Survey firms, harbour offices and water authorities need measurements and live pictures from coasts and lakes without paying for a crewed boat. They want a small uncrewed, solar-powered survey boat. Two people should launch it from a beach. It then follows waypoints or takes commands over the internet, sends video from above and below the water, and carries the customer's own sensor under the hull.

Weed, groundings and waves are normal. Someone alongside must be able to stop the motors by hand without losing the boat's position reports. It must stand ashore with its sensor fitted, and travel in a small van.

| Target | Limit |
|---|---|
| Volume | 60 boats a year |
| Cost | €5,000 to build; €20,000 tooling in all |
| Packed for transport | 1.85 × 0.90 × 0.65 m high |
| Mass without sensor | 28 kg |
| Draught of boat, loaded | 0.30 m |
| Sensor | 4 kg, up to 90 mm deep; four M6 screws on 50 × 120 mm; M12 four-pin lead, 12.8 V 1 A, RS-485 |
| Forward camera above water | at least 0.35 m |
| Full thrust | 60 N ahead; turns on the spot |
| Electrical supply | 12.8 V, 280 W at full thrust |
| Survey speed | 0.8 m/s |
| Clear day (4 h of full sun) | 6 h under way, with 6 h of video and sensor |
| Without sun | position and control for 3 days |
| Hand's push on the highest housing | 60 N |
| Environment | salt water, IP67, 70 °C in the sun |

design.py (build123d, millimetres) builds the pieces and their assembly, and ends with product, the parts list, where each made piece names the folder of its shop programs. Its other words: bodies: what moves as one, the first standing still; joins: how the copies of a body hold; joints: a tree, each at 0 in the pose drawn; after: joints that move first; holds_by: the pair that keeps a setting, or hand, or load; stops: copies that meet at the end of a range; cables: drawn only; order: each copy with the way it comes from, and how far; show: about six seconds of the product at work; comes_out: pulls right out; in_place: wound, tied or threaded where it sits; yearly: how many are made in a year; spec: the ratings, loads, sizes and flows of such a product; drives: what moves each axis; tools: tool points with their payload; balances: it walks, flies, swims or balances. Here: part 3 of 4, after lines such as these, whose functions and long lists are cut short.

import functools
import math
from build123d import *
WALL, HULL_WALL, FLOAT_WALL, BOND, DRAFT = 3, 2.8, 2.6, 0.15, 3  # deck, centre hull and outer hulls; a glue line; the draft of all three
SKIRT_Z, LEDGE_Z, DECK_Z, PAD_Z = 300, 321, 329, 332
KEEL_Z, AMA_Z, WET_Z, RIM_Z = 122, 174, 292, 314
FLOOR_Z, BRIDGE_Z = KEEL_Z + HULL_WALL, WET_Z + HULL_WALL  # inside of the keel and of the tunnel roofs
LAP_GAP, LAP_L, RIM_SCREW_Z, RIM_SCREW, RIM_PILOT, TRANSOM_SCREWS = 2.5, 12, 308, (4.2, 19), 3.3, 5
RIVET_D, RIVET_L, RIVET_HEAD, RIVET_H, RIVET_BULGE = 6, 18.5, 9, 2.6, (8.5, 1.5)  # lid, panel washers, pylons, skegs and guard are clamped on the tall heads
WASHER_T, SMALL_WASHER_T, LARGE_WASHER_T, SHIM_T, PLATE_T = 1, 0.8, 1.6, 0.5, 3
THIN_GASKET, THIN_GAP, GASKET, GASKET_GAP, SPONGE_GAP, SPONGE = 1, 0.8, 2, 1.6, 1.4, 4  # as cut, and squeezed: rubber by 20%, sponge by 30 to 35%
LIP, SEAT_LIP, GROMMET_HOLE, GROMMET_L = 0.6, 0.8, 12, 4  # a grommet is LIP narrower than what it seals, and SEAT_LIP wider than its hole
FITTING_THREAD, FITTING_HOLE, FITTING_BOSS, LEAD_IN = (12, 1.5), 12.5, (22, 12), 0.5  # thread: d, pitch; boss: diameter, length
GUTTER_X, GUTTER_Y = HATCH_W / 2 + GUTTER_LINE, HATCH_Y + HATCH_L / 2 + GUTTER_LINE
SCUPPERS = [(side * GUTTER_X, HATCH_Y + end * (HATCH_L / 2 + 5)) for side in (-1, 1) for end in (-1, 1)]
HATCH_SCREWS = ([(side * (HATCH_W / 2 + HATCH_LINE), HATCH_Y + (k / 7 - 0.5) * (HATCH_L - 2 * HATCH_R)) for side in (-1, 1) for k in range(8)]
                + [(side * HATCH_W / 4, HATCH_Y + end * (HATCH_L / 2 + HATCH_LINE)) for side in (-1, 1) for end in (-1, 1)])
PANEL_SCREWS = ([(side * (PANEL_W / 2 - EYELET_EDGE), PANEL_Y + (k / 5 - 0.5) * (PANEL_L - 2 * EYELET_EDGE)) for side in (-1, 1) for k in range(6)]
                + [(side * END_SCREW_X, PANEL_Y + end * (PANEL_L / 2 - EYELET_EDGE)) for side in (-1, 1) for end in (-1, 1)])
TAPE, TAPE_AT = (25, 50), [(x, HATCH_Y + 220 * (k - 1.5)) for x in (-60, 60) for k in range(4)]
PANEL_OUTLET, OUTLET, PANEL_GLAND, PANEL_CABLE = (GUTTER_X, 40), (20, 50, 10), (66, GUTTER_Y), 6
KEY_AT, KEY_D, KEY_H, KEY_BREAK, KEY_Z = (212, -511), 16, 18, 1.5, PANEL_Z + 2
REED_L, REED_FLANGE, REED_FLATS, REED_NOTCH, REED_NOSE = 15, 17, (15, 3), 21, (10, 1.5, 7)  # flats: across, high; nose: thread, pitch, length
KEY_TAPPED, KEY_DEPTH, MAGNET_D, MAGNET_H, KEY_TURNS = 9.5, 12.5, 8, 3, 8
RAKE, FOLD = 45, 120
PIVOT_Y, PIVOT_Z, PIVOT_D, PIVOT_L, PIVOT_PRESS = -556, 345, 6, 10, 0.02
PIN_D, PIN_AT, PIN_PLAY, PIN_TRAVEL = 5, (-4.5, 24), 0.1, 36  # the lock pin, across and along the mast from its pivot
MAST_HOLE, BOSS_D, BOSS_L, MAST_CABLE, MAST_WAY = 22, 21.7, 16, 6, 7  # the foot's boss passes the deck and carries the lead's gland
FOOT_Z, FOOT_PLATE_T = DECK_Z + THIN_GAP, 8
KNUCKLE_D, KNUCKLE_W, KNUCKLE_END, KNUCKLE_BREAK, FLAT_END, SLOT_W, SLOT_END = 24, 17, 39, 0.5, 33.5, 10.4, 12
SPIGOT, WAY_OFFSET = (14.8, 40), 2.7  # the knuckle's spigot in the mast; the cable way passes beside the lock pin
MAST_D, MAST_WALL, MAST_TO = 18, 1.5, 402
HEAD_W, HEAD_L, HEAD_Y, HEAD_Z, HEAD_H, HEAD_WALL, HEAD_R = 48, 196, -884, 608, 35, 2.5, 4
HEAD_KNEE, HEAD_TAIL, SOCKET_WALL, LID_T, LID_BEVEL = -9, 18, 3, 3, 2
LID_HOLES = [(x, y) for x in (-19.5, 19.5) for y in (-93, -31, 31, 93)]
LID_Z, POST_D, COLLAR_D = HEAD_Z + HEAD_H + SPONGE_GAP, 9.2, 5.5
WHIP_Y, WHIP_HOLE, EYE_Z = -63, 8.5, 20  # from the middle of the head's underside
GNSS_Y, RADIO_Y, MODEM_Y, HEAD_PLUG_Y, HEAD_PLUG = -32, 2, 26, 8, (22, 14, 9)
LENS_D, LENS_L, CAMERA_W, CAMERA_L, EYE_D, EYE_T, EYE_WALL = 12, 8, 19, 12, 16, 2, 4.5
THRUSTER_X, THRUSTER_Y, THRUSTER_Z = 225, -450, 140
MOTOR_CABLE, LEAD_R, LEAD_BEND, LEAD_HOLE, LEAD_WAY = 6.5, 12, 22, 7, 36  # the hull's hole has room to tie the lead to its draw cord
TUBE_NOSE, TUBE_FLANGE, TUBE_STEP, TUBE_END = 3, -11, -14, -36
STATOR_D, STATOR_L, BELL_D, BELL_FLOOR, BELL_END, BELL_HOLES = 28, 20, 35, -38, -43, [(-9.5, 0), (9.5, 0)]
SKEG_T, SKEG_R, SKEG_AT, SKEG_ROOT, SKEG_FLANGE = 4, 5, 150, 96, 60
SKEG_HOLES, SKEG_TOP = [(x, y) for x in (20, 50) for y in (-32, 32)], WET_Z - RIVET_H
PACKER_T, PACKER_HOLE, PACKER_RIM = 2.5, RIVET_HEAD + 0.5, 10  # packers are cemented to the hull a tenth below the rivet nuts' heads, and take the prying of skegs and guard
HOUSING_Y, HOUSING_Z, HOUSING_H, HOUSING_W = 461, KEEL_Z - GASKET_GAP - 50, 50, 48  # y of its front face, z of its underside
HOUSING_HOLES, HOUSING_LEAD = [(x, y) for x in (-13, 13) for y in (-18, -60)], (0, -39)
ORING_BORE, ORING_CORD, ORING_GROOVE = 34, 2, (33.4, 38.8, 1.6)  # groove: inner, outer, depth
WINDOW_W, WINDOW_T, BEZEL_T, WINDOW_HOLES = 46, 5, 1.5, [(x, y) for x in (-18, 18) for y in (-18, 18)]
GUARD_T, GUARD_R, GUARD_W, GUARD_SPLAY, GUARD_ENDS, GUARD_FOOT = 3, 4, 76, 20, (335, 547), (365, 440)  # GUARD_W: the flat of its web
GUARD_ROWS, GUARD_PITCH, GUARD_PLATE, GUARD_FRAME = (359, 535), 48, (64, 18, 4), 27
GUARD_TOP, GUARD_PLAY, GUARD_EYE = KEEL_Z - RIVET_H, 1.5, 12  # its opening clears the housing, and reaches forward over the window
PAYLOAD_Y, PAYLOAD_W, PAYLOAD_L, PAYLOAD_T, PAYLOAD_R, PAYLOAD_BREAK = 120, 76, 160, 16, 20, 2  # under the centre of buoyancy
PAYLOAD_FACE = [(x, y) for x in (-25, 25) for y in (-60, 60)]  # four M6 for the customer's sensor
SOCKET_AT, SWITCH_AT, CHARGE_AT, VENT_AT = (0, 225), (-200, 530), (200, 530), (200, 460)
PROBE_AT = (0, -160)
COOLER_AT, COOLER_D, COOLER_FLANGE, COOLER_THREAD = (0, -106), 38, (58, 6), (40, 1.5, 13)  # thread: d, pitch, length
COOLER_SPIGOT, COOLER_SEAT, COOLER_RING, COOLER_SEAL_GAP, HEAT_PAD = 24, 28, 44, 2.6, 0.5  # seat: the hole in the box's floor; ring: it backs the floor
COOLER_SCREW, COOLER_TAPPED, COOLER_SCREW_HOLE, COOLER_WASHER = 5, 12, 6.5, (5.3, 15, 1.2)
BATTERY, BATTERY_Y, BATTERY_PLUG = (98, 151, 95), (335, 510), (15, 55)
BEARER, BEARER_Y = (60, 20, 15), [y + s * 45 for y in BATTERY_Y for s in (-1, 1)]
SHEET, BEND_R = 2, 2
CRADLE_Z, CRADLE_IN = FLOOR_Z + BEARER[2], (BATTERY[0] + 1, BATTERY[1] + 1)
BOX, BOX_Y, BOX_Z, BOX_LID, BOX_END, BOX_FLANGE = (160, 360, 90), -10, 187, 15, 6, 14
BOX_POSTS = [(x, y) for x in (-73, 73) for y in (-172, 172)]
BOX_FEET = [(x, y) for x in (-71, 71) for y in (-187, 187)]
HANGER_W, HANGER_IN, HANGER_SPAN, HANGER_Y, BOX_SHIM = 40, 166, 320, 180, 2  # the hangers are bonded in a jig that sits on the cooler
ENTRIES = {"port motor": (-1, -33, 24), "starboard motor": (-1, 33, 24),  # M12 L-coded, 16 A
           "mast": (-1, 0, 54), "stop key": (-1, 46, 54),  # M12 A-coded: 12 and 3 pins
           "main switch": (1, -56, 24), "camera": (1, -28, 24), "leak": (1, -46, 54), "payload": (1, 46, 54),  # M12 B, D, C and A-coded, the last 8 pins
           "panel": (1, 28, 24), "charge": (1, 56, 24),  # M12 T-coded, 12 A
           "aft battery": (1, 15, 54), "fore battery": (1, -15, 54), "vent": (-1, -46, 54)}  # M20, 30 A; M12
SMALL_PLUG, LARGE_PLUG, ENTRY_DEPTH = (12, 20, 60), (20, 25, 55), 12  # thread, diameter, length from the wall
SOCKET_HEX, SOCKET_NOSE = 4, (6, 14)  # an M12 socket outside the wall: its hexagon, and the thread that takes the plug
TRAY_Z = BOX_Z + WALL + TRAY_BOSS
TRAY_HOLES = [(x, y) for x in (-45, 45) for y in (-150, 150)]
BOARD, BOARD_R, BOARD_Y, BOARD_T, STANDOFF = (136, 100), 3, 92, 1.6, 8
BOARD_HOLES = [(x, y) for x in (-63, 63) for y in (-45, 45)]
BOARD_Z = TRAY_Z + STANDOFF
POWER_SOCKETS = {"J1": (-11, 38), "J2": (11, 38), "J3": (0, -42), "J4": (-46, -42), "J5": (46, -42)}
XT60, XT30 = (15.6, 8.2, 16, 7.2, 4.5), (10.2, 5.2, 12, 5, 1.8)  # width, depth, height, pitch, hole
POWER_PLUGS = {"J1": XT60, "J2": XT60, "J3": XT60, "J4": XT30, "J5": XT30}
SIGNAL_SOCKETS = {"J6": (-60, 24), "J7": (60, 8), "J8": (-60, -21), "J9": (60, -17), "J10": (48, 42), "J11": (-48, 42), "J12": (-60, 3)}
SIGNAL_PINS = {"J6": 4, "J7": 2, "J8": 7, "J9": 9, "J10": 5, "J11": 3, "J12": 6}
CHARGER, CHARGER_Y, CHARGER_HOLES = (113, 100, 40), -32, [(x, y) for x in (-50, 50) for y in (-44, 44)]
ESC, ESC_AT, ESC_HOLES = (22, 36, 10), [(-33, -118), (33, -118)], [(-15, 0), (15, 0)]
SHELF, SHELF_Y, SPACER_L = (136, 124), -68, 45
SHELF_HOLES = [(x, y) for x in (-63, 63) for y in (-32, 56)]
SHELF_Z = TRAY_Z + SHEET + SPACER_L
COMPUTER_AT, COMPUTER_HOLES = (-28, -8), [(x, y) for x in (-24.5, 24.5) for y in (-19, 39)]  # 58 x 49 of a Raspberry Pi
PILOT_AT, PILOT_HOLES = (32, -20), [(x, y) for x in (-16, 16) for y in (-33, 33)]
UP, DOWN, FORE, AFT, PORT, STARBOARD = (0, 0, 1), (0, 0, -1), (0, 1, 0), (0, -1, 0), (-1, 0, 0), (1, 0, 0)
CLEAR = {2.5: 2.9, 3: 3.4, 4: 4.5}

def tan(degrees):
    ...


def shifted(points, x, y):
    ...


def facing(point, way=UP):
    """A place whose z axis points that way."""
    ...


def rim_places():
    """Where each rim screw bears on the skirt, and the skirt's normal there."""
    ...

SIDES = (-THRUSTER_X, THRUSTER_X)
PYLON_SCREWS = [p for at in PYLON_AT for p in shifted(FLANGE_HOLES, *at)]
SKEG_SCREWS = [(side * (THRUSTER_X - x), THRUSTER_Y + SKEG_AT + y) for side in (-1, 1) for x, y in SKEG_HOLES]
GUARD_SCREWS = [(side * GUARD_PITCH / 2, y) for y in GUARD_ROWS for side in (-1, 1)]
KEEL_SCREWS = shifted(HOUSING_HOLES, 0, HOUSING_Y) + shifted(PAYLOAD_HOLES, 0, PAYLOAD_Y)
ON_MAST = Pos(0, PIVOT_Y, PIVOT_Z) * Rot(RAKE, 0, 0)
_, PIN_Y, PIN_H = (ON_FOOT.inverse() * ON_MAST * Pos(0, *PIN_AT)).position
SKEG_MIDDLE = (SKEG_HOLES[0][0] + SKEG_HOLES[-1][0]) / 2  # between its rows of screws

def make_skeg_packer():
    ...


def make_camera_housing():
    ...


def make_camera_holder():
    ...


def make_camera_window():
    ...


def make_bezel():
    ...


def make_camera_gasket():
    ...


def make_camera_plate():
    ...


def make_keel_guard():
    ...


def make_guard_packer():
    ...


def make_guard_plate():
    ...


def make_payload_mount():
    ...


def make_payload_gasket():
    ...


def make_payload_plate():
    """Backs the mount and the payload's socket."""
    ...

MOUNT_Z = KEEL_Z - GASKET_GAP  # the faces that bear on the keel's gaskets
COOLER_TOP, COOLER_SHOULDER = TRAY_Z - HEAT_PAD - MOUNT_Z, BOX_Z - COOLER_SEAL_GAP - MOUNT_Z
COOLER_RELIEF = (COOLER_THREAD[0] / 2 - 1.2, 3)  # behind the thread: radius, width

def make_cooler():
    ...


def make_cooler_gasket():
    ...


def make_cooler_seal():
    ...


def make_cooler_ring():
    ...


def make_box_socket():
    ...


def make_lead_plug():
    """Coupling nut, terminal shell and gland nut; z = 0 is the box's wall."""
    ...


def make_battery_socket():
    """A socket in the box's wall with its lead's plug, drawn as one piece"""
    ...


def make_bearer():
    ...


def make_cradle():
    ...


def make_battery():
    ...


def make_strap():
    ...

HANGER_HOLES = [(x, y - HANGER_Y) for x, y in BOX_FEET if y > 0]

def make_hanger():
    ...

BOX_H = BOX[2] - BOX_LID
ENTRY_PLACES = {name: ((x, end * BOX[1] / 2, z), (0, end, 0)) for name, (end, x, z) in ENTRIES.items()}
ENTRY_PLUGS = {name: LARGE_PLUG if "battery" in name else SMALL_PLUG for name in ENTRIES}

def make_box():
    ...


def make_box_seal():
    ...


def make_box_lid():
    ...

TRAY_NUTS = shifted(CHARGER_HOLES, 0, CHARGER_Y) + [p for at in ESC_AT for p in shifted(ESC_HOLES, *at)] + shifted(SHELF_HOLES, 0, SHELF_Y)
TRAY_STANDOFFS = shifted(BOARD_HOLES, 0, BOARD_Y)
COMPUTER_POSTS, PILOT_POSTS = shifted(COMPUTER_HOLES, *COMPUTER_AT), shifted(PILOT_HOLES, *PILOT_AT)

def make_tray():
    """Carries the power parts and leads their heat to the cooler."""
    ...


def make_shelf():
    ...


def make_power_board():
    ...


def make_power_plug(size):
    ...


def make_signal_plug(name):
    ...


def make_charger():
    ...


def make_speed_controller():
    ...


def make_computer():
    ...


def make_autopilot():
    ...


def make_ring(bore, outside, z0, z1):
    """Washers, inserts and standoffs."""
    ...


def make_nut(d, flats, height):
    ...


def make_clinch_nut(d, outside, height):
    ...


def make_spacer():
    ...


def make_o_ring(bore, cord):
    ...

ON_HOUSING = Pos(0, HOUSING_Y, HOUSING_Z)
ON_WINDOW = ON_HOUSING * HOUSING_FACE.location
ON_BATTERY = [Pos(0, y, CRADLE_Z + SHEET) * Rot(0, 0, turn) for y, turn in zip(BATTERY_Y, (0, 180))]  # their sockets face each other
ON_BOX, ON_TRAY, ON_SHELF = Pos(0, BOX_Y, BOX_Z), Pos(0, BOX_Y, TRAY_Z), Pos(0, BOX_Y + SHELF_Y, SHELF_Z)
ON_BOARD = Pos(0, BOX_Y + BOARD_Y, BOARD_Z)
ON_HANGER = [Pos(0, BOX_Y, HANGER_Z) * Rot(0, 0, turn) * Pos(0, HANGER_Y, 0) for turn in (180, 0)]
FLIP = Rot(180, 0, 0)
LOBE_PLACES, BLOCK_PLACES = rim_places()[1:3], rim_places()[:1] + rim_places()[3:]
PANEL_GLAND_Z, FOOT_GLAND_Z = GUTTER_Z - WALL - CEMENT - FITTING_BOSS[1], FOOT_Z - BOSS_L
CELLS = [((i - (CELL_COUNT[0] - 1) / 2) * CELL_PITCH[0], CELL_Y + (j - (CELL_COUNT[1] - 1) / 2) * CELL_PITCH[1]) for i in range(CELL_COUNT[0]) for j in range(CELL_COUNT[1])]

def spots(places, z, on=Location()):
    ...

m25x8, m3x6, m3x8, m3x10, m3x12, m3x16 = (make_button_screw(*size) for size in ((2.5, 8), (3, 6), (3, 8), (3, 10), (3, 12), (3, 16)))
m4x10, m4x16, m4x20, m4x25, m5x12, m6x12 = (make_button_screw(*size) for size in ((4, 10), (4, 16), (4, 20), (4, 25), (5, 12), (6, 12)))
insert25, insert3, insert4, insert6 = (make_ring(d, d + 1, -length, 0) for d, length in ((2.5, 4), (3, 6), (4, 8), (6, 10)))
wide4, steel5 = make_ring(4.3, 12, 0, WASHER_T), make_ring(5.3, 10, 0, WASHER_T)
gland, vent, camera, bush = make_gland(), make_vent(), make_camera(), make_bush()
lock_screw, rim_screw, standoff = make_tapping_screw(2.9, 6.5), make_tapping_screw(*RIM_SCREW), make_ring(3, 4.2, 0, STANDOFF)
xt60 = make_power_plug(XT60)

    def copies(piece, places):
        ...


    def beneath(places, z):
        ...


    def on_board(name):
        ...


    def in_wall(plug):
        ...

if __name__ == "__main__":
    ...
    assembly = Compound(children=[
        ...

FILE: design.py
        *copies(make_skeg_packer(), [Pos(side * (THRUSTER_X - SKEG_MIDDLE), THRUSTER_Y + SKEG_AT, WET_Z - PACKER_T) for side in (-1, 1)]),  # Skeg packer
        *copies(wide4, beneath(SKEG_SCREWS, SKEG_TOP - SKEG_T) + beneath(GUARD_SCREWS, GUARD_TOP - GUARD_T)),  # Skeg washer
        *copies(m4x20, beneath(SKEG_SCREWS, SKEG_TOP - SKEG_T - WASHER_T) + beneath(GUARD_SCREWS, GUARD_TOP - GUARD_T - WASHER_T)),  # Skeg screw
        # keel camera, its guard, payload mount and cooler
        ON_HOUSING * make_camera_housing(),  # Camera housing-1
        *copies(insert4, spots(KEEL_SCREWS, MOUNT_Z)),  # Keel insert
        *copies(insert3, spots(WINDOW_HOLES, 0, ON_WINDOW)),  # Window insert
        ON_HOUSING * Pos(*HOUSING_LEAD, HOUSING_H) * gland,  # Gland-1
        ON_WINDOW * make_camera_holder(),  # Camera holder-1
        ON_WINDOW * Pos(0, 0, -0.5) * camera,  # Camera-2
        ON_WINDOW * Pos(0, 0, -ORING_GROOVE[2] / 2) * make_o_ring(ORING_BORE, ORING_CORD),  # Window O-ring-1
        ON_WINDOW * make_camera_window(),  # Camera window-1
        ON_WINDOW * Pos(0, 0, WINDOW_T) * make_bezel(),  # Bezel-1
        *copies(m3x12, spots(WINDOW_HOLES, WINDOW_T + BEZEL_T, ON_WINDOW)),  # Window screw
        Pos(0, HOUSING_Y, KEEL_Z - GASKET) * make_camera_gasket(),  # Camera gasket-1
        Pos(0, HOUSING_Y, FLOOR_Z) * make_camera_plate(),  # Camera plate-1
        Location() * make_keel_guard(),  # Keel guard-1
        Pos(0, 0, KEEL_Z - PACKER_T) * make_guard_packer(),  # Guard packer-1
        *copies(make_guard_plate(), [Pos(0, y, FLOOR_Z) for y in GUARD_ROWS]),  # Guard plate
        Pos(0, PAYLOAD_Y, MOUNT_Z) * make_payload_mount(),  # Payload mount-1
        *copies(insert6, beneath(shifted(PAYLOAD_FACE, 0, PAYLOAD_Y), MOUNT_Z - PAYLOAD_T)),  # Payload insert
        Pos(0, PAYLOAD_Y, KEEL_Z - GASKET) * make_payload_gasket(),  # Payload gasket-1
        Pos(0, PAYLOAD_Y, FLOOR_Z) * make_payload_plate(),  # Payload plate-1
        *copies(m4x16, spots(KEEL_SCREWS, FLOOR_Z + PLATE_T)),  # Keel screw
        Pos(*COOLER_AT, MOUNT_Z) * make_cooler(),  # Cooler-1
        Pos(*COOLER_AT, KEEL_Z - GASKET) * make_cooler_gasket(),  # Cooler gasket-1
        Pos(*COOLER_AT, FLOOR_Z) * make_nut(COOLER_THREAD[0], 50, 6),  # Cooler nut-1
        Pos(*COOLER_AT, MOUNT_Z + COOLER_SHOULDER) * make_cooler_seal(),  # Cooler seal-1
        Pos(*COOLER_AT, BOX_Z + WALL) * make_cooler_ring(),  # Cooler ring-1
        Pos(*COOLER_AT, MOUNT_Z + COOLER_TOP) * make_ring(COOLER_SCREW + 0.5, COOLER_SPIGOT - 2, 0, HEAT_PAD),  # Heat pad-1
        Pos(*COOLER_AT, TRAY_Z + SHEET) * make_ring(*COOLER_WASHER[:2], 0, COOLER_WASHER[2]),  # Cooler washer-1
        Pos(*COOLER_AT, TRAY_Z + SHEET + COOLER_WASHER[2]) * m5x12,  # Cooler screw-1
        # batteries
        *copies(make_bearer(), [Pos(0, y, FLOOR_Z + BEARER[2] / 2) for y in BEARER_Y]),  # Bearer
        *copies(make_cradle(), [Pos(0, y, CRADLE_Z) for y in BATTERY_Y]),  # Cradle
        *copies(make_battery(), ON_BATTERY),  # Battery
        *copies(make_strap(), [Pos(0, y, CRADLE_Z) for y in BATTERY_Y]),  # Strap
        # electronics box
        *copies(make_hanger(), ON_HANGER),  # Hanger
        *copies(make_clinch_nut(4, 7.9, 2), [spot * FLIP for on in ON_HANGER for spot in spots(HANGER_HOLES, 0, on)]),  # Hanger nut
        ON_BOX * make_box(),  # Box-1
        *copies(make_ring(CLEAR[4], 12, -BOX_SHIM, 0), spots(BOX_FEET, 0, ON_BOX)),  # Box shim
        *copies(m4x10, spots(BOX_FEET, WALL, ON_BOX)),  # Box screw
        *copies(make_box_socket(), in_wall(SMALL_PLUG)),  # Box socket
        *copies(make_lead_plug(), in_wall(SMALL_PLUG)),  # Lead plug
        *copies(make_battery_socket(), in_wall(LARGE_PLUG)),  # Battery socket
        ON_BOX * facing(*ENTRY_PLACES["vent"]) * vent,  # Vent-2
        ON_BOX * Pos(0, 0, BOX_H) * make_box_seal(),  # Box seal-1
        ON_BOX * Pos(0, 0, BOX[2]) * make_box_lid(),  # Box lid-1
        *copies(m4x25, spots(BOX_POSTS, BOX[2], ON_BOX)),  # Lid screw
        ON_TRAY * make_tray(),  # Tray-1

        *copies(make_clinch_nut(3, 6.3, 1.5), [spot * FLIP for spot in spots(TRAY_NUTS, 0, ON_TRAY)]),  # Tray nut
        *copies(standoff, spots(TRAY_STANDOFFS, 0, ON_TRAY) + spots(PILOT_POSTS, 0, ON_SHELF)),  # Standoff
        *copies(m3x6, spots(TRAY_HOLES, SHEET, ON_TRAY)),  # Tray screw
        ON_BOARD * make_power_board(),  # Power board-1
        *copies(xt60, [on_board("J1"), on_board("J2")]),  # Battery plug
        on_board("J3") * xt60,  # Charger plug-1
        *copies(make_power_plug(XT30), [on_board("J4"), on_board("J5")]),  # Controller plug
        on_board("J6") * make_signal_plug("J6"),  # Switch plug-1
        on_board("J7") * make_signal_plug("J7"),  # Key plug-1
        on_board("J8") * make_signal_plug("J8"),  # Computer plug-1
        on_board("J9") * make_signal_plug("J9"),  # Autopilot plug-1
        on_board("J10") * make_signal_plug("J10"),  # Payload plug-1
        on_board("J11") * make_signal_plug("J11"),  # Leak plug-1
        on_board("J12") * make_signal_plug("J12"),  # Head supply plug-1
        *copies(m3x8, spots(BOARD_HOLES, BOARD_T, ON_BOARD)),  # Board screw
        ON_TRAY * Pos(0, CHARGER_Y, SHEET) * make_charger(),  # Solar charger-1
        *copies(make_speed_controller(), spots(ESC_AT, SHEET, ON_TRAY)),  # Speed controller
        *copies(m3x8, spots(TRAY_NUTS[:8], SHEET + 3, ON_TRAY)),  # Unit screw
        *copies(make_spacer(), spots(TRAY_NUTS[8:], SHEET, ON_TRAY)),  # Spacer
        ON_SHELF * make_shelf(),  # Shelf-1
        *copies(m3x8, spots(SHELF_HOLES, SHEET, ON_SHELF)),  # Shelf screw
        *copies(make_ring(2.5, 4.2, 0, STANDOFF), spots(COMPUTER_POSTS, 0, ON_SHELF)),  # Computer standoff
        ON_SHELF * Pos(*COMPUTER_AT, STANDOFF) * make_computer(),  # Computer-1
        *copies(m25x8, spots(COMPUTER_POSTS, STANDOFF + 1.5, ON_SHELF)),  # Computer screw
        ON_SHELF * Pos(*PILOT_AT, STANDOFF) * make_autopilot(),  # Autopilot-1
        *copies(m3x8, spots(PILOT_POSTS, STANDOFF + 2, ON_SHELF)),  # Autopilot screw
    ])


# ---------------------------------------------------------------- cables
def route(d, *corners, on="hull", mast_from=None, finish="black rubber"):
    """A cable along straight runs, each corner rounded to 3.3 diameters. From corner mast_from on it lies in the mast."""
    corners = [Vector(c) for c in corners]
    ways = [(b - a).normalized() for a, b in zip(corners, corners[1:])]
    points = [(0, corners[0], ways[0])]
    for k, (before, after) in enumerate(zip(ways, ways[1:]), 1):
        back = 3.3 * d * tan(before.get_angle(after) / 2)
        points += [(k - 1, corners[k] - before * back, before), (k, corners[k] + after * back, after)]
    points.append((len(ways), corners[-1], ways[-1]))
    return {"d": d, "finish": finish, "through": [["mast" if mast_from and k >= mast_from else on, list(p), list(way)] for k, p, way in points]}


def cores(d, pitch, *corners, finishes=("black rubber", "red rubber")):
    """Single cores side by side along one way."""
    return [route(d, *[(x + (k - (len(finishes) - 1) / 2) * pitch, y, z) for x, y, z in corners], finish=finish) for k, finish in enumerate(finishes)]


def in_box(*corners):
    return [(x, BOX_Y + y, BOX_Z + z) for x, y, z in corners]


def in_head(y, z, x=0):
    return (x, HEAD_Y + y, HEAD_Z + z)


def above(point, z):
    return (*tuple(point)[:2], z)


def onto(name, level):
    """The way down onto a plug of the power board, from a level above the box's underside."""
    x, y = {**POWER_SOCKETS, **SIGNAL_SOCKETS}[name]
    height = 10 if name in SIGNAL_SOCKETS else POWER_PLUGS[name][2]
    return in_box((x, BOARD_Y + y, level), (x, BOARD_Y + y, BOARD_Z - BOX_Z + BOARD_T + height))


def entry(name, run):
    """The last straight run into a plug outside the box."""
    end, x, z = ENTRIES[name]
    return in_box(*[(x, end * (BOX[1] / 2 + ENTRY_PLUGS[name][2] + more), z) for more in (run, 0)])


def inlet(name, run, dx=0):
    """The first straight run from a socket inside the box."""
    end, x, z = ENTRIES[name]
    return in_box(*[(x + dx, end * (BOX[1] / 2 - ENTRY_DEPTH - more), z) for more in (0, run)])


def motor_lead(side, name):
    x, y, over = side * THRUSTER_X, THRUSTER_Y + LEAD_BEND, BRIDGE_Z + 20
    return route(MOTOR_CABLE, (x, THRUSTER_Y + TUBE_STEP, THRUSTER_Z + LEAD_R), (x, y, THRUSTER_Z + LEAD_R), (x, y, over), (side * 45, y, over), *entry(name, 110))


def controller_leads(side, name, plug):
    """Supply over the charger, three phases to the motor's socket, and the throttle from the autopilot."""
    x, y = ESC_AT[side > 0]
    top, pilot = TRAY_Z - BOX_Z + SHEET + ESC[2], (PILOT_AT[0] + 8 * side, SHELF_Y + PILOT_AT[1] - 28, SHELF_RUN)
    return [*cores(2.8, XT30[3], *reversed(onto(plug, 51.5)), *in_box((x, y + 9, 51.5), (x, y + 9, top))),
            *cores(2.8, 3.2, *inlet(name, 8), *in_box((x, y - 26, top - 5), (x, y - ESC[1] / 2, top - 5)), finishes=["blue rubber"] * 3),
            route(2, *in_box(pilot, (pilot[0], y - 24, SHELF_RUN), (pilot[0], y - 24, 40 + 3 * side), (x, y - 8, 40 + 3 * side), (x, y - 8, top)), finish="white rubber")]


def battery_leads(k, name, plug):
    start = (ON_BATTERY[k] * Pos(*BATTERY_PLUG, BATTERY[2] + 8)).position
    return [route(BATTERY_CABLE, start, above(start, start.Z + 36), (start.X, 310, start.Z + 36), *entry(name, 20)), *cores(3.4, XT60[3], inlet(name, 0)[0], *onto(plug, ENTRIES[name][2]))]


def charger_lead(name, x):
    end, level = CHARGER_Y + CHARGER[1] / 2 - 5, 48
    return cores(2.8, 3.4, *inlet(name, 7), *in_box((ENTRIES[name][1], 136, level), (x, 70, level), (x, end, level), (x, end, TERMINAL_Z)))


def roof_lead(at, name):
    """From a fitting in a tunnel roof, under gutter and coaming and down beside the batteries."""
    side, start = math.copysign(1, at[0]), (*at, WET_Z + 14)
    over, aft = BRIDGE_Z + 28.5, at[1] - 30
    return route(5, start, above(start, over), (at[0], aft, over), (side * 168, aft - 24, BRIDGE_Z + 8), (side * 108, aft - 45, BRIDGE_Z + 3), (side * 84, 400, 262), (side * 84, 290, BOX_Z + 24),
                 *entry(name, 16))


BATTERY_CABLE, CAMERA_CABLE, GUTTER_RUN = 8.5, 4, PAD_Z - 3.5
SHELF_RUN, TERMINAL_Z = SHELF_Z - BOX_Z + 17, TRAY_Z - BOX_Z + SHEET + 18  # above the box's underside
COMPUTER_Y, PILOT_Y = SHELF_Y + COMPUTER_AT[1], SHELF_Y + PILOT_AT[1]
MAST_TURN, HEAD_PLUG_Z = (ON_MAST * Pos(0, 0, MAST_TO + 14)).position, LID_Z - HEAD_Z - HEAD_PLUG[2]
KEEL_LEAD = (0, HOUSING_Y + HOUSING_LEAD[1], HOUSING_Z + HOUSING_H / 2 - 4)
# Rails
#   Panel, 18 V 5.6 A, or a 24 V 5 A mains adapter on the charge socket: 2 x 1.5 mm2 each to the charger, which feeds J3 through F5 (15 A).
#   Battery, 12.8 V, two packs of 18 Ah with 25 A terminal fuses: 2 x 2.5 mm2 each to J1 and J2, then the shunt that the autopilot reads.
#   Motors, 12.8 V 21 A: battery, relay K1 (30 A), F1 and F2 (15 A), J4 and J5, 2 x 1.5 mm2 to each 30 A speed controller.
#   Controls, 12.8 V 2.5 A: battery, F3 (5 A), main switch on J6. It feeds the stop key's reed switch on J7, which feeds the coil of K1.
#   Navigation, 5 V 0.3 A, always on: controls rail and converter U1 to the autopilot (J9); it never leaves the box.
#   Head, 5 V 0.2 A, always on: controls rail, the short-proof converter U6, J12 and the mast lead to satellite receiver and radio.
#   Video, 5 V 1.8 A: controls rail, F6 (2 A) and a converter of its own, U5, with soft start and current limit, which the autopilot switches on;
#   to the computer (J8) with the keel camera, and through J12 to modem and head camera.
#   Payload, 12.8 V 1 A: controls rail, F4 (3 A), switch Q1 worked by the autopilot, J10, with protected RS-485 to the computer.
# Loads and sensors
#   Each motor (130 W, 10 A): 3 x 1.5 mm2 from its speed controller, which takes its throttle from the autopilot. No brake, no encoder.
#   Mast lead, 12 cores of a high-flex PUR cable: two 5 V rails and their returns; satellite receiver with compass (CAN) and radio (serial) straight to
#   the autopilot, which can bring the boat home by itself; modem and head camera by USB to the computer. The whip is the radio's.
#   The lead slides in the knuckle, and snakes in the tube by the 9 mm that folding sets free.
#   Keel camera: USB to the computer. Leak probe: J11, then to the autopilot.
# Of a clear day's 400 Wh, navigation, relay and idle controllers take 86. Six hours of video and payload take 140 more, which leaves 7 hours' cruise at 25 W.
# Each lead with an M12 plug is threaded bare end first, on a draw cord where it crosses a wing, and its field-wired plug is fitted at the hatch;
# the plug comes off again when a unit is renewed. The half metre of the panel's lead that lies in the gutter lets the panel be laid aside.
CABLES = [
    motor_lead(-1, "port motor"), motor_lead(1, "starboard motor"), *controller_leads(-1, "port motor", "J4"), *controller_leads(1, "starboard motor", "J5"),
    *battery_leads(0, "aft battery", "J2"), *battery_leads(1, "fore battery", "J1"),
    # panel, shore and charger
    route(PANEL_CABLE, (GUTTER_X, PANEL_OUTLET[1] + OUTLET[1] / 2, PAD_Z - OUTLET[2] / 2), (GUTTER_X, GUTTER_Y, GUTTER_RUN), (*PANEL_GLAND, GUTTER_RUN), (*PANEL_GLAND, 230),
          (PANEL_GLAND[0], 420, 230), (72, 340, 180), (72, 250, 180), *entry("panel", 20)),
    roof_lead(CHARGE_AT, "charge"), *charger_lead("panel", 16), *charger_lead("charge", 25),
    *cores(3.4, XT60[3], *reversed(onto("J3", 47)), *in_box((0, CHARGER_Y + CHARGER[1] / 2 - 5, 47), (0, CHARGER_Y + CHARGER[1] / 2 - 5, TERMINAL_Z))),
    # main switch, stop key and leak probe
    roof_lead(SWITCH_AT, "main switch"), route(3, *inlet("main switch", 7), *in_box((-60, 140, 42)), *onto("J6", 42)),
    route(4, (*KEY_AT, PAD_Z - REED_L), (*KEY_AT, BRIDGE_Z + 6), (70, -490, BRIDGE_Z + 6), (30, -470, BRIDGE_Z + 4), (15, -420, 262), *entry("stop key", 90)),
    route(3, *inlet("stop key", 10), *in_box((72, -135, 46), (72, 60, 46)), *onto("J7", 46)),
    route(4, (PROBE_AT[0], PROBE_AT[1] + 6, FLOOR_Z + 6), (PROBE_AT[0], PROBE_AT[1] + 6, 150), (-46, -125, 150), (-46, 244, 150), *entry("leak", 14), finish="yellow rubber"),
    route(3, inlet("leak", 0)[0], *onto("J11", ENTRIES["leak"][2]), finish="yellow rubber"),
    # mast and head
    route(MAST_CABLE, *reversed(entry("mast", 90)), (0, -480, FOOT_GLAND_Z - 43), (0, PIVOT_Y, FOOT_GLAND_Z - 43), (0, PIVOT_Y, PIVOT_Z + WAY_OFFSET / math.sin(math.radians(RAKE))),
          (ON_MAST * Pos(0, WAY_OFFSET, KNUCKLE_END + 2 * SPIGOT[1])).position, (ON_MAST * Pos(0, 0, MAST_TO - 40)).position, MAST_TURN,
          in_head(HEAD_PLUG_Y + HEAD_PLUG[1] / 2, MAST_TURN.Z - HEAD_Z), mast_from=4),
    route(3, *inlet("mast", 14, -3.5), *in_box((-72, -146, 46), (-72, 60, 46)), *onto("J12", 46)),
    route(3, *inlet("mast", 9), *in_box((-10, -134, SHELF_RUN), (-10, COMPUTER_Y - 42.5, SHELF_RUN))),
    route(3, *inlet("mast", 9, 3.5), *in_box((16, -134, SHELF_RUN), (16, PILOT_Y - 28, SHELF_RUN))),
    route(2, in_head(HEAD_PLUG_Y - HEAD_PLUG[1] / 2, HEAD_PLUG_Z + 3), in_head(GNSS_Y + 14, HEAD_PLUG_Z + 3), on="mast"),
    route(2, in_head(HEAD_PLUG_Y - 3, HEAD_PLUG_Z, -6), in_head(HEAD_PLUG_Y - 3, HEAD_WALL + 4.2, -6), on="mast"),
    route(2, in_head(HEAD_PLUG_Y + 3, HEAD_PLUG_Z, -6), in_head(HEAD_PLUG_Y + 3, 21, -6), in_head(MODEM_Y - 9, 14, -6), in_head(MODEM_Y - 9, HEAD_WALL + 6, -6), on="mast"),
    route(2, in_head(79, EYE_Z, CAMERA_W / 2), in_head(79, EYE_Z, 17), in_head(62, 4.5, 16), in_head(MODEM_Y + 20, 4.5, 12), in_head(MODEM_Y + 13, 4.5, 12), on="mast"),
    route(1.2, in_head(18, EYE_Z, HEAD_W / 2 - HEAD_WALL - 0.5), in_head(18, EYE_Z, 10), in_head(18, HEAD_WALL + 6, 10), on="mast"),
    route(2, (0, HEAD_Y + WHIP_Y, LID_Z + LID_T - 10), in_head(WHIP_Y, 19), in_head(RADIO_Y - 4, 19, 6), in_head(RADIO_Y - 4, HEAD_WALL + 4.2, 6), on="mast"),
    # keel camera and payload
    route(CAMERA_CABLE, (0, HOUSING_Y - LENS_L - CAMERA_L - 0.5, KEEL_LEAD[2]), KEEL_LEAD, above(KEEL_LEAD, 180), (-64, KEEL_LEAD[1], 180), (-64, 250, 180), (-28, 250, 172), *entry("camera", 20)),
    route(3, *inlet("camera", 7), *in_box((-28, 136, 46), (-28, 20, SHELF_RUN - 4), (-28, COMPUTER_Y + 41, SHELF_RUN - 4))),
    route(5, (*SOCKET_AT, KEEL_Z + 14), (*SOCKET_AT, 156), (4, 247, 214), *entry("payload", 17)),
    route(3, inlet("payload", 0)[0], *onto("J10", ENTRIES["payload"][2])),
    # computer and autopilot
    route(3, *reversed(onto("J8", SHELF_RUN - 4)), *in_box((-38, 0, SHELF_RUN - 4), (-38, COMPUTER_Y + 41, SHELF_RUN - 4)), finish="grey rubber"),
    route(4, *reversed(onto("J9", SHELF_RUN)), *in_box((32, 0, SHELF_RUN), (32, PILOT_Y + 28, SHELF_RUN)), finish="grey rubber"),
    route(2, *in_box((PILOT_AT[0] - 21, PILOT_Y + 8, SHELF_RUN - 2), (COMPUTER_AT[0] + 27, PILOT_Y + 8, SHELF_RUN - 2)), finish="grey rubber"),
]


# ---------------------------------------------------------------- product
def made(name, material, finish, **more):
    return {name: {"folder": name.lower().replace(" ", "_"), "material": material, "finish": finish, **more}}


def bought(name, what, finish="stainless steel", **more):
    return {name: {"bought": what, "finish": finish, **more}}


def thread(male, d, pitch, start, end):
    return {"male": male, "d": d, "pitch": pitch, "from": list(start), "to": list(end)}


def m12(length):
    return [thread(True, *FITTING_THREAD, (0, 0, 0), (0, 0, -length))]


def rivet_nut(name, grip):
    return bought(name, f"closed-end rivet nut M4 with spacer head and underhead seal, stainless 316, grip {grip:.0f}", grams=3, set=True,
                  threads=[thread(False, 4, 0.7, (0, 0, -grip - RIVET_BULGE[1]), (0, 0, RIVET_H - RIVET_L + 1))])


def named(piece, last, first=1):
    return [f"{piece}-{k}" for k in range(first, last + 1)]


def of_side(piece, count, side):
    """The copies of a piece that belong to the port (0) or starboard (1) thruster."""
    return named(piece, count * (side + 1), count * side + 1)


def joined(copies, to, how):
    return [[copy, to, how] for copy in copies]


def put(copies, way=None, travel=40):
    copies = [copies] if isinstance(copies, str) else copies
    return {"put": copies, "from": list(way), "travel": travel} if way else {"put": copies}


def thruster_steps(side):
    one = lambda piece: f"{piece}-{side + 1}"
    bushes, washers, clips = (of_side(piece, 2, side) for piece in ("Bush", "Thrust washer", "Shaft clip"))
    rotor, motor, pod = one("rotor"), one("motor"), one("thruster")
    return [
        {"group": rotor, "steps": [put(one("Rotor bell")), put(one("Shaft"), AFT, 70), put(clips[1], STARBOARD), put(washers[1], FORE, 60)]},
        {"group": motor, "steps": [put(one("Bearing tube")), put(bushes[0], FORE), put(bushes[1], AFT), put(one("Stator"), AFT), put("@" + rotor, AFT, 70),
                                   put(washers[0], FORE), put(clips[0], STARBOARD)]},
        {"group": pod, "steps": [put(one("Pylon")), put(one("Grommet"), UP), put(one("Cone insert"), FORE), put(one("Duct"), AFT), put("@" + motor, AFT, 90),
                                 put(of_side("Motor screw", 3, side), FORE, 80), put(one("Nose cone"), FORE), put(one("Cone screw"), FORE, 50),
                                 put(PROPELLERS[side], AFT, 70), put(of_side("Propeller screw", 2, side), AFT, 50)]},
        put(one("Pylon gasket"), DOWN, 300), put("@" + pod, DOWN, 300), put(of_side("Pylon washer", 4, side), DOWN, 20), put(of_side("Pylon screw", 4, side), DOWN, 40),
        put(SKEGS[side], DOWN, 120), put(of_side("Skeg washer", 4, side), DOWN), put(of_side("Skeg screw", 4, side), DOWN),
    ]


def rim_steps(copies):
    return [put(copy, out, 30) for copy, (_, out) in zip(copies, rim_places())]


def plug_steps():
    """Each plug comes down through the hatch and over the open box; the lower row goes on first, from the middle outward."""
    places = [place for name, place in ENTRIES.items() if ENTRY_PLUGS[name] == SMALL_PLUG and name != "vent"]
    return [{"put": [f"Lead plug-{k}"], "path": [[0, 15 * end, 0], [math.copysign(60, x) - x, 0, 0], [0, 0, BOX[2] + 5 - z], [0, -80 * end, 0], [0, 0, 100]]}
            for k, (end, x, z) in sorted(enumerate(places, 1), key=lambda plug: (plug[1][2], abs(plug[1][1])))]


RIM_COUNT, HATCH_NUTS, PANEL_NUTS = len(rim_places()), len(HATCH_SCREWS), len(PANEL_SCREWS)
BLOCKS, TAPES = named("Rim block", len(BLOCK_PLACES)) + named("Lobe block", len(LOBE_PLACES)), named("Panel tape", len(TAPE_AT))
DECK_NUTS, HULL_NUTS = named("Rivet nut", HATCH_NUTS + PANEL_NUTS), named("Hull nut", len(PYLON_SCREWS + SKEG_SCREWS + GUARD_SCREWS))
PROPELLERS, SKEGS = ["Port propeller-1", "Starboard propeller-1"], ["Port skeg-1", "Starboard skeg-1"]
ROTORS = ["port propeller", "starboard propeller"]
SIGNAL_PLUGS = dict(zip(SIGNAL_SOCKETS, ["Switch plug", "Key plug", "Computer plug", "Autopilot plug", "Payload plug", "Leak plug", "Head supply plug"]))
BOARD_PLUGS = [*named("Battery plug", 2), "Charger plug-1", *named("Controller plug", 2), *[f"{name}-1" for name in SIGNAL_PLUGS.values()]]
ALONG_MAST, ACROSS_MAST = [(ON_MAST * Pos(*way)).position - ON_MAST.position for way in (UP, FORE)]
PANEL = "flexible marine solar panel 100 W 18 V, 32 cells, with eyelets, bypass and blocking diodes and a potted lead beneath"  # one laminate; its cells are drawn lying on it
MOTOR = "frameless flooded brushless motor 3520, 12 V 130 W 3000 rpm, potted stator and coated magnet bell"
SEALANT = "elastic polyurethane marine adhesive sealant, by the cartridge"
ALU, SHEET_ALU, EPDM, ANODISED = "aluminium 6061-T6", "aluminium 5052-H32", "rubber EPDM", "#1c1c1e anodised"  # EPDM of 40 Shore A

product = {
    "name": "Solar survey trimaran (uncrewed surface vessel)",
    "yearly": 60,
    "balances": True,  # it floats with the waterline at z = 219 (229 with its payload), just under a degree down by the stern
    "pieces": {
        **made("Hull", "ASA", "#17181a plastic"), **made("Deck", "ASA", "white plastic"), **made("Float", "ASA", "#17181a plastic"), **made("Rim block", "ASA", "black plastic"),
        **made("Crossbeam", "aluminium 6063-T6", "aluminium"), **made("Wing foam", "foam", "#e6dfb8 foam"), **made("Bow foam", "foam", "#e6dfb8 foam"),
        **made("Hatch lid", "ASA", "white plastic"), **made("Hatch gasket", "foam", "black foam"), **made("Hatch pad", "foam", "dark grey foam"),
        **made("Drain bush", "ASA", "black plastic"), **made("Stop key", "ASA", "black plastic", threads=[thread(False, *REED_NOSE[:2], (0, 0, 0), (0, 0, KEY_TAPPED))]),
        **made("Mast foot", ALU, ANODISED), **made("Foot gasket", EPDM, "black rubber"), **made("Foot plate", SHEET_ALU, "aluminium"),
        **made("Knuckle", ALU, ANODISED), **made("Mast", ALU, ANODISED),
        **made("Head", "PA12", "#34353a plastic"), **made("Head gasket", "foam", "black foam"), **made("Head lid", "ASA", "#34353a plastic"),
        **made("Head window", "acrylic", "clear"),
        **made("Pylon", "PA12", "black plastic"), **made("Nose cone", "PA12", "black plastic"), **made("Duct", "PA12", "black plastic"),
        **made("Port propeller", "PA12", "dark grey plastic"), **made("Starboard propeller", "PA12", "dark grey plastic"),
        **made("Bearing tube", "stainless steel 316", "stainless steel"), **made("Shaft", "stainless steel 316", "stainless steel"),
        **made("Pylon gasket", "foam", "black foam"), **made("Stern plate", SHEET_ALU, "aluminium"),
        **made("Port skeg", SHEET_ALU, ANODISED), **made("Starboard skeg", SHEET_ALU, ANODISED),
        **made("Keel guard", SHEET_ALU, ANODISED), **made("Guard plate", SHEET_ALU, "aluminium"),
        **made("Camera housing", "acetal (POM)", "black plastic"), **made("Camera holder", "ABS", "black plastic"), **made("Camera window", "acrylic", "clear"),
        **made("Bezel", "stainless steel 316", "stainless steel"), **made("Camera gasket", EPDM, "black rubber"), **made("Camera plate", SHEET_ALU, "aluminium"),
        **made("Payload mount", "acetal (POM)", "black plastic"), **made("Payload gasket", EPDM, "black rubber"), **made("Payload plate", SHEET_ALU, "aluminium"),
        **made("Cooler", ALU, ANODISED, threads=[thread(True, *COOLER_THREAD[:2], (0, 0, COOLER_RELIEF[1]), (0, 0, COOLER_THREAD[2]))]),
        **made("Bearer", "ABS", "grey plastic"), **made("Cradle", SHEET_ALU, "aluminium"), **made("Hanger", SHEET_ALU, "aluminium"),
        **made("Tray", SHEET_ALU, "aluminium"), **made("Shelf", SHEET_ALU, "aluminium"), **made("Power board", "FR4", "green plastic"),
        **made("Lobe block", "ASA", "black plastic"), **made("Scupper", "ASA", "black plastic"), **made("Fitting boss", "ASA", "black plastic"),
        **made("Skeg packer", "ASA", "black plastic"), **made("Guard packer", "ASA", "black plastic"),
        **made("Cooler gasket", EPDM, "black rubber"), **made("Cooler seal", "foam", "black foam"), **made("Cooler ring", "ASA", "white plastic"),
        **bought("Panel laminate", PANEL, "white plastic", material="PET", grams=1810), **bought("Solar cell", PANEL, "#33456b plastic", material="silicon", grams=6.5),
        **bought("Rim sealant", SEALANT, "white rubber", material="rubber", grams=175), **bought("Float sealant", SEALANT, "black rubber", material="rubber", grams=60),
        **bought("Scupper sealant", SEALANT, "white rubber", material="rubber", grams=0.8), **bought("Beam sealant", SEALANT, "white rubber", material="rubber", grams=8.7),
        **bought("Panel tape", "self-adhesive reclosable mushroom tape on a woven polyamide base, a pair of 25 x 50, 2.4 engaged", "black plastic", material="PA6", grams=1.5),
        **bought("Rim screw", "TAPPING 4.2x19", "white paint"), **bought("Panel screw", "ISO7380 M4x16", "white paint"),
        **bought("Panel washer", "stainless washer 4.3 x 16 x 1", "white paint", grams=1.5), **bought("Backing washer", "stainless washer 6.1 x 12 x 1", grams=0.7),
        **rivet_nut("Rivet nut", WALL + WASHER_T), **rivet_nut("Hull nut", HULL_WALL + PLATE_T),
        **bought("Reed switch", "sealed reed switch M12 with face seal, M10 nose and potted lead, normally open, 1 A", "black plastic", grams=10,
                 threads=[*m12(REED_L), thread(True, *REED_NOSE[:2], (0, 0, KEY_Z - PAD_Z), (0, 0, KEY_Z - PAD_Z + REED_NOSE[2]))]),
        **bought("Magnet", "MAGNET 8x3", "nickel"), **bought("Key O-ring", "ORING 10x1.5", "black rubber"),
        **bought("Main switch", "rotary key switch M12, key free in both positions, IP68 with face seal, 12 V 5 A", grams=18, threads=m12(14)),
        **bought("Payload socket", "wet-mate bulkhead socket M12, 4 pins, with face seal and cap", "black plastic", grams=30, threads=m12(14)),
        **bought("Charge socket", "bulkhead socket M12, 2 pins, IP68 with face seal, screw cap and a blocking diode in its lead, 24 V 5 A", "black plastic", grams=16, threads=m12(14)),
        **bought("Vent", "membrane vent M12 x 1.5, IP68", "black plastic", grams=3, threads=m12(10)),
        **bought("Leak probe", "sponge leak probe", "yellow plastic", grams=3),
        **bought("Camera", "USB camera module 19 x 19, 1080p, 5 V 1 W", "black plastic", grams=12),
        **bought("Modem", "LTE modem with USB hub, 5 V 2 W", "steel", grams=16), **bought("Cellular antenna", "stick-on flexible LTE antenna 48 x 15", "black plastic", grams=1),
        **bought("Satellite receiver", "GNSS receiver with patch antenna and compass, CAN, 5 V 0.3 W", "#c9b79c plastic", grams=18),
        **bought("Radio", "telemetry radio module 915 MHz with coaxial socket, 5 V 0.5 W", "steel", grams=4),
        **bought("Whip antenna", "915 MHz whip antenna 320 mm, M8 stud with face seal", "blackened steel", grams=55, threads=[thread(True, 8, 1.25, (0, 0, 0), (0, 0, -10))]),
        **bought("Stator", MOTOR, "#7a3b1c plastic", grams=62),
        **bought("Rotor bell", MOTOR, "stainless steel", grams=58,
                 threads=[thread(False, 3, 0.5, (x, y, BELL_END), (x, y, BELL_FLOOR)) for x, y in BELL_HOLES]),
        **bought("Bush", "flanged plain bearing 5 x 7 x 9 of fibre-filled PPS for running under water, its bore to size once pressed in, PV 1.4 MPa m/s wet", "dark grey plastic", material="PPS-GF40", grams=0.3),
        **bought("Battery", "LiFePO4 battery 12.8 V 18 Ah with BMS protection, thermistor, 25 A terminal fuse and XT60 socket", "#24262a plastic", grams=2200),
        **bought("Strap", "webbing strap 25 mm with cam buckle", "#c0281e fabric", material="fabric", grams=30),
        **bought("Box", "polycarbonate enclosure base 360 x 160 x 75, IP68, flanged, with brass inserts, its entries machined by the supplier", "light grey plastic", material="PC", grams=620,
                 threads=[thread(False, 4, 0.7, (x, y, BOX_H), (x, y, BOX_H - 12)) for x, y in BOX_POSTS]
                 + [thread(False, 3, 0.5, (x, y, TRAY_Z - BOX_Z), (x, y, TRAY_Z - BOX_Z - 5.5)) for x, y in TRAY_HOLES]
                 + [thread(False, ENTRY_PLUGS[name][0], 1.5, at, Vector(at) - Vector(way) * BOX_END) for name, (at, way) in ENTRY_PLACES.items()]),
        **bought("Box seal", "silicone seal for enclosure 360 x 160", "black rubber", material="silicone", grams=10),
        **bought("Box lid", "polycarbonate enclosure lid 360 x 160", "clear", material="PC", grams=260),
        **bought("Box socket", "M12 panel socket with face seal, IP68, coded for its lead, to 16 A", "black plastic", grams=8,
                 threads=[*m12(ENTRY_DEPTH), thread(True, SMALL_PLUG[0], 1, *[(0, 0, z) for z in SOCKET_NOSE])]),
        **bought("Lead plug", "M12 field-wired plug with screw terminals or solder cups and its own gland for 4 to 8 mm, IP68, coded for its socket, to 16 A", "black plastic", grams=16,
                 threads=[thread(False, SMALL_PLUG[0], 1, *[(0, 0, z) for z in SOCKET_NOSE])]),
        **bought("Box shim", "self-adhesive polyester shim pack 4.5 x 12, peeled to suit between 0.5 and 3.5", "yellow plastic", material="PET", grams=0.3),
        **bought("Battery socket", "M20 panel socket with face seal and its plug, 2 pins, keyed, IP68, 30 A, for cable of 7 to 12 mm", "black plastic", grams=38,
                 threads=[thread(True, LARGE_PLUG[0], 1.5, (0, 0, 0), (0, 0, -ENTRY_DEPTH))]),
        # Each gland clamps 3 to 6.5 mm, and its thread is set in sealant.
        **{name: {"bought": "GLAND M12", "finish": "black plastic"} for name in ("Gland", "Panel gland", "Foot gland")},
        **bought("Cooler nut", "polyamide locknut M40 x 1.5", "grey plastic", material="PA6", grams=7, threads=[thread(False, *COOLER_THREAD[:2], (0, 0, 0), (0, 0, 6))]),
        **bought("Heat pad", "self-adhesive glass-reinforced thermal pad 5.5 x 22 x 0.5, 6 W/m K", "light blue rubber", material="silicone", grams=0.5),
        **bought("Cooler washer", "washer DIN 9021 M5, 5.3 x 15 x 1.2", grams=1.5),
        **bought("Solar charger", "MPPT solar charge controller 75 V 10 A", "#1f74c4 plastic", grams=500),
        **bought("Speed controller", "sensorless brushless speed controller 30 A, reversible, on its heat plate", "#2a4d9b plastic", grams=30),
        **bought("Computer", "single-board computer 85 x 56, 5 V 5 W, with heat sink", "green plastic", grams=52),
        **bought("Autopilot", "autopilot with inertial unit, 5 V 1.5 W", "#30302f plastic", grams=38),
        # Only the socket is soldered, and its plug pulls out; each pair is drawn as one piece
        **bought("Battery plug", "XT60 male board socket and its plug, keyed, 30 A", "yellow plastic", grams=7),
        **bought("Charger plug", "XT60 female board socket and its plug, keyed, 30 A", "yellow plastic", grams=7),
        **bought("Controller plug", "XT30 female board socket and its plug, keyed, 15 A", "yellow plastic", grams=2),
        **{name: {"bought": f"XH plug and board socket, {SIGNAL_PINS[socket]} pins, keyed, 3 A", "finish": "white plastic", "grams": 1} for socket, name in SIGNAL_PLUGS.items()},
        **bought("Mast plug", "stick-on breakout block with a keyed 12-pin plug, whose crimped contacts go in after the lead is threaded", "white plastic", grams=4),
        **bought("Spacer", "hexagon spacer M3 x 45, male and female", "brass", grams=9,
                 threads=[thread(True, 3, 0.5, (0, 0, 0), (0, 0, -4)), thread(False, 3, 0.5, (0, 0, SPACER_L), (0, 0, SPACER_L - 8))]),
        **{name: {"bought": f"push-in rubber sealing bush {GROMMET_HOLE} x {GROMMET_L} for {cable} mm", "finish": "black rubber", "material": EPDM, "grams": 0.7}
           for name, cable in (("Grommet", MOTOR_CABLE), ("Mast grommet", MAST_CABLE))},
        **bought("Pivot washer", "nylon shim washer 6.2 x 12 x 0.5", "black plastic", material="PA6", grams=0.05),
        **bought("Lock pin", "stainless ball-lock pin 5 x 30 with push button", "blackened steel", material="stainless steel 316", grams=8),
        **bought("Pylon washer", "washer DIN 9021 M4, 4.3 x 12 x 1", grams=0.8), **bought("Skeg washer", "washer DIN 9021 M4, 4.3 x 12 x 1", grams=0.8),
        **bought("Window O-ring", "ORING 34x2", "black rubber"), **bought("Foot screw", "ISO7380 M4x20", "blackened steel"), **bought("Foot washer", "NYLON M4", "black plastic"),
        # All screws, nuts, pins and steel washers are A4 stainless, and so are the inserts that get wet. Screws in metal threads take threadlocker.
        **{name: {"bought": size, "finish": "stainless steel"} for size, names in {
            "ISO7380 M2.5x8": ["Head screw", "Computer screw"], "ISO7380 M3x6": ["Tray screw"],
            "ISO7380 M3x8": ["Board screw", "Unit screw", "Shelf screw", "Autopilot screw"], "ISO7380 M3x10": ["Propeller screw"],
            "ISO7380 M3x12": ["Window screw"], "ISO7380 M3x16": ["Cone screw", "Motor screw"], "ISO7380 M4x10": ["Box screw"],
            "ISO7380 M4x16": ["Keel screw"], "ISO7380 M4x20": ["Hatch screw", "Skeg screw"], "ISO7380 M4x25": ["Lid screw", "Pylon screw"], "ISO7380 M5x12": ["Cooler screw"],
            "ISO7380 M6x12": ["Drain screw"], "TAPPING 2.9x6.5": ["Lock screw"], "TAPPING 4.2x19": ["Transom screw"], "ISO2338 6x10": ["Pivot pin"],
            "ISO4035 M8": ["Nut M8"], "ISO4035 M12x1.5": ["Nut M12"], "ISO7089 M5": ["Thrust washer"], "ISO7089 M8": ["Washer M8"], "DIN6799 4": ["Shaft clip"],
            "INSERT M3x6": ["Cone insert", "Window insert"], "INSERT M6x10": ["Payload insert"],
            "CLINCH M3": ["Tray nut"], "CLINCH M4": ["Hanger nut"], "STANDOFF M3x8": ["Standoff"], "STANDOFF M2.5x8": ["Computer standoff"]}.items() for name in names},
        **{name: {"bought": size} for size, names in {"INSERT M2.5x4": ["Head insert"], "INSERT M4x8": ["Keel insert"], "NYLON M6": ["Drain washer"]}.items() for name in names},
    },
    # The thrust washers and pivot washers float between their faces; each is counted with the turning side
    "bodies": {
        "hull": ["Hull-1"],
        **{ROTORS[side]: [f"Rotor bell-{side + 1}", f"Shaft-{side + 1}", *of_side("Shaft clip", 2, side), PROPELLERS[side], *of_side("Thrust washer", 2, side),
                          *of_side("Propeller screw", 2, side)] for side in (0, 1)},
        "mast": ["Knuckle-1", "Mast-1", "Mast grommet-1", "Head-1", "Head window-1", "Camera-1", "Modem-1", "Radio-1", "Cellular antenna-1", "Mast plug-1", "Head gasket-1", "Head lid-1",
                 "Satellite receiver-1", "Whip antenna-1", "Washer M8-1", "Nut M8-1",
                 *named("Pivot washer", 2), *named("Lock screw", 2), *named("Head insert", len(LID_HOLES)), *named("Head screw", len(LID_HOLES))],
        "pin": ["Lock pin-1"],
        "key": ["Stop key-1", "Magnet-1"],
    },

    "joins": [
        *joined(DECK_NUTS, "Deck-1", "crimp"), *joined(HULL_NUTS, "Hull-1", "crimp"),
        *joined(["Rim sealant-1", *named("Float sealant", 2), *named("Beam sealant", 2), *named("Stern plate", 2), *named("Wing foam", 4), "Drain bush-1", "Leak probe-1",
                 *named("Bearer", 4), *named("Hanger", 2), *named("Scupper", 4), *named("Fitting boss", 3), *named("Skeg packer", 2), "Guard packer-1"], "Hull-1", "glue"),
        *[["Hull-1", block, "glue"] for block in BLOCKS], *[[f"Scupper sealant-{k}", f"Scupper-{k}", "glue"] for k in range(1, len(SCUPPERS) + 1)],
        *joined(["Rim sealant-1", "Bow foam-1", *named("Wing foam", 4), "Foot plate-1", *named("Scupper sealant", 4), *named("Fitting boss", 5, 4)], "Deck-1", "glue"),
        *joined([*named("Stern plate", 2), "Foot plate-1"], "Crossbeam-1", "glue"), *joined(named("Beam sealant", 2), "Crossbeam-2", "glue"),
        *joined([*named("Solar cell", len(CELLS)), *TAPES], "Panel laminate-1", "glue"), *joined(["Hatch gasket-1", "Hatch pad-1", *TAPES], "Hatch lid-1", "glue"),
        *joined(["Heat pad-1", "Cooler seal-1"], "Cooler-1", "glue"), *joined(["Cooler ring-1", *named("Box shim", 4)], "Box-1", "glue"), ["Mast grommet-1", "Head-1", "press"],
        *joined(named("Pivot pin", 2), "Mast foot-1", "press"),
        ["Magnet-1", "Stop key-1", "glue"], ["Mast-1", "Knuckle-1", "glue"], *joined(["Satellite receiver-1", "Mast plug-1"], "Head lid-1", "glue"),
        *joined(["Mast-1", "Head window-1", "Camera-1", "Modem-1", "Radio-1", "Cellular antenna-1"], "Head-1", "glue"), *joined(named("Head insert", len(LID_HOLES)), "Head-1", "press"),
        *[join for side, k in enumerate((1, 2)) for join in (
            *joined([f"Float sealant-{k}", f"Drain bush-{k + 1}"], f"Float-{k}", "glue"),
            *joined([f"Grommet-{k}", f"Cone insert-{k}"], f"Pylon-{k}", "press"), *joined(of_side("Bush", 2, side), f"Bearing tube-{k}", "press"),
            [f"Stator-{k}", f"Bearing tube-{k}", "glue"], [f"Shaft-{k}", f"Rotor bell-{k}", "press"], *joined(of_side("Shaft clip", 2, side), f"Shaft-{k}", "snap"),
            *joined(of_side("Bearer", 2, side), f"Cradle-{k}", "glue"), [f"Strap-{k}", f"Cradle-{k}", "tie"], *joined(of_side("Hanger nut", 2, side), f"Hanger-{k}", "press"))],
        *joined([*named("Keel insert", 4), *named("Window insert", 4), "Camera holder-1"], "Camera housing-1", "press"), ["Camera-2", "Camera holder-1", "glue"],
        *joined([*named("Keel insert", 8, 5), *named("Payload insert", 4)], "Payload mount-1", "press"),
        *joined([*named("Tray nut", len(TRAY_NUTS)), *named("Standoff", 4)], "Tray-1", "press"), *joined([*named("Standoff", 8, 5), *named("Computer standoff", 4)], "Shelf-1", "press"),
        *joined(BOARD_PLUGS, "Power board-1", "solder"),
    ],
    "joints": [
        *[{"name": ROTORS[side], "type": "hinge", "on": "hull", "moves": ROTORS[side], "at": [x, THRUSTER_Y, THRUSTER_Z], "axis": list(FORE)} for side, x in enumerate(SIDES)],
        {"name": "lock pin", "type": "slide", "on": "hull", "moves": "pin", "at": [0, PIVOT_Y + PIN_Y, FOOT_Z + PIN_H], "axis": list(STARBOARD), "range": [0, PIN_TRAVEL], "comes_out": True},
        {"name": "mast fold", "type": "hinge", "on": "hull", "moves": "mast", "at": [0, PIVOT_Y, PIVOT_Z], "axis": list(PORT), "range": [0, FOLD],
         "after": {"lock pin": PIN_TRAVEL}, "holds_by": ["Lock pin-1", "Knuckle-1"]},
        {"name": "stop key", "type": "screw", "pitch": REED_NOSE[1], "on": "hull", "moves": "key", "at": [*KEY_AT, KEY_Z], "axis": list(UP), "range": [0, 360 * KEY_TURNS],
         "comes_out": True, "holds_by": ["Key O-ring-1", "Stop key-1"]},
    ],
    "stops": [*[{"joint": "mast fold", "at": at, "between": ["Knuckle-1", "Mast foot-1"]} for at in (0, FOLD)], {"joint": "lock pin", "at": 0, "between": ["Lock pin-1", "Mast foot-1"]}],
    # Direct drive: 130 W in, 94 W out at 3000 rpm.
    "drives": [{"joint": ROTORS[side], "by": [f"Stator-{side + 1}", f"Rotor bell-{side + 1}"], "rated": 0.3, "peak": 0.4, "speed": 18000} for side in (0, 1)],
    "tools": [{"on": "Payload mount-1", "at": [0, PAYLOAD_Y, MOUNT_Z - PAYLOAD_T], "payload_kg": 4}],
    "cables": CABLES,
    # Each lead is threaded into its thruster, housing or mast on the bench, is drawn into the hull bare as its unit goes on, and gets its plug last; the leads have no steps of their own
    "order": [
        # the shells, and what is shut in between them
        put("Hull-1"), put([*named("Stern plate", 2), *named("Guard plate", 2)], UP, 220), put(HULL_NUTS, DOWN),
        *[put(block, UP) for block in BLOCKS], put([*named("Skeg packer", 2), "Guard packer-1"], DOWN),
        put(named("Float", 2), DOWN), {"put": named("Float sealant", 2), "in_place": "poured"},
        put(named("Drain bush", 3), DOWN), put(named("Drain washer", 3), DOWN), put(named("Drain screw", 3), DOWN),
        put([*named("Fitting boss", 3), *named("Scupper", 4)], UP), {"put": named("Beam sealant", 2), "in_place": "poured"},
        put(["Leak probe-1", *named("Bearer", 4), *named("Wing foam", 4), *named("Crossbeam", 2)], UP, 220),
        {"group": "camera insert", "steps": [put("Camera holder-1"), put("Camera-2", AFT)]},
        {"group": "keel camera", "steps": [put("Camera housing-1"), put([*named("Keel insert", 4), "Gland-1"], UP), put(named("Window insert", 4), FORE), put("@camera insert", FORE),
                                           put("Window O-ring-1", FORE), put("Camera window-1", FORE), put("Bezel-1", FORE), put(named("Window screw", 4), FORE)]},
        {"group": "payload mount", "steps": [put("Payload mount-1"), put(named("Keel insert", 8, 5), UP), put(named("Payload insert", 4), DOWN)]},
        put("Keel guard-1", DOWN), put(named("Skeg washer", 12, 9), DOWN), put(named("Skeg screw", 12, 9), DOWN),
        put(["Camera gasket-1", "Payload gasket-1", "Cooler gasket-1"], DOWN, 130), put("@keel camera", DOWN, 160), put("@payload mount", DOWN, 60), put(["Payload socket-1", "Cooler-1"], DOWN, 90),
        put(["Camera plate-1", "Payload plate-1"], UP, 220), put(named("Cradle", 2), UP, 220), put([*named("Keel screw", 8), "Nut M12-1", "Cooler nut-1"], UP, 220),
        *[step for side in (0, 1) for step in ({"group": f"hanger-{side + 1}", "steps": [put(f"Hanger-{side + 1}"), put(of_side("Hanger nut", 2, side), DOWN)]}, put(f"@hanger-{side + 1}", UP, 140))],
        {"group": "deck", "steps": [put("Deck-1"), put(DECK_NUTS, UP), put(named("Backing washer", len(DECK_NUTS)), DOWN),
                                    put(["Bow foam-1", "Foot plate-1", *named("Fitting boss", 5, 4)], DOWN), put("Panel gland-1", DOWN)]},
        put("@deck", UP, 150), {"put": ["Rim sealant-1", *named("Scupper sealant", 4)], "in_place": "poured"},
        *rim_steps(named("Transom screw", TRANSOM_SCREWS) + named("Rim screw", RIM_COUNT - TRANSOM_SCREWS)),
        # from outside
        put(["Main switch-1", "Charge socket-1", "Vent-1"], DOWN), put("Reed switch-1", UP), put("Key O-ring-1", UP),
        *thruster_steps(0), *thruster_steps(1),
        {"group": "head lid", "steps": [put("Head lid-1"), put("Whip antenna-1", UP), put("Washer M8-1", DOWN), put("Nut M8-1", DOWN), put(["Satellite receiver-1", "Mast plug-1"], DOWN)]},
        {"group": "mast", "steps": [put("Head-1"), put(named("Head insert", len(LID_HOLES)), UP), put("Mast grommet-1", ALONG_MAST), put("Mast-1", -ALONG_MAST, 70), put("Lock screw-2", ACROSS_MAST),
                                    put("Camera-1", UP), put("Head window-1", FORE), {"put": ["Modem-1"], "path": [[0, -20, 0], [0, 0, 40]]}, put(["Radio-1", "Cellular antenna-1"], UP),
                                    put("Head gasket-1", UP), put("@head lid", UP), put(named("Head screw", len(LID_HOLES)), UP),
                                    put("Knuckle-1", -ALONG_MAST, 60), put("Lock screw-1", -ACROSS_MAST)]},
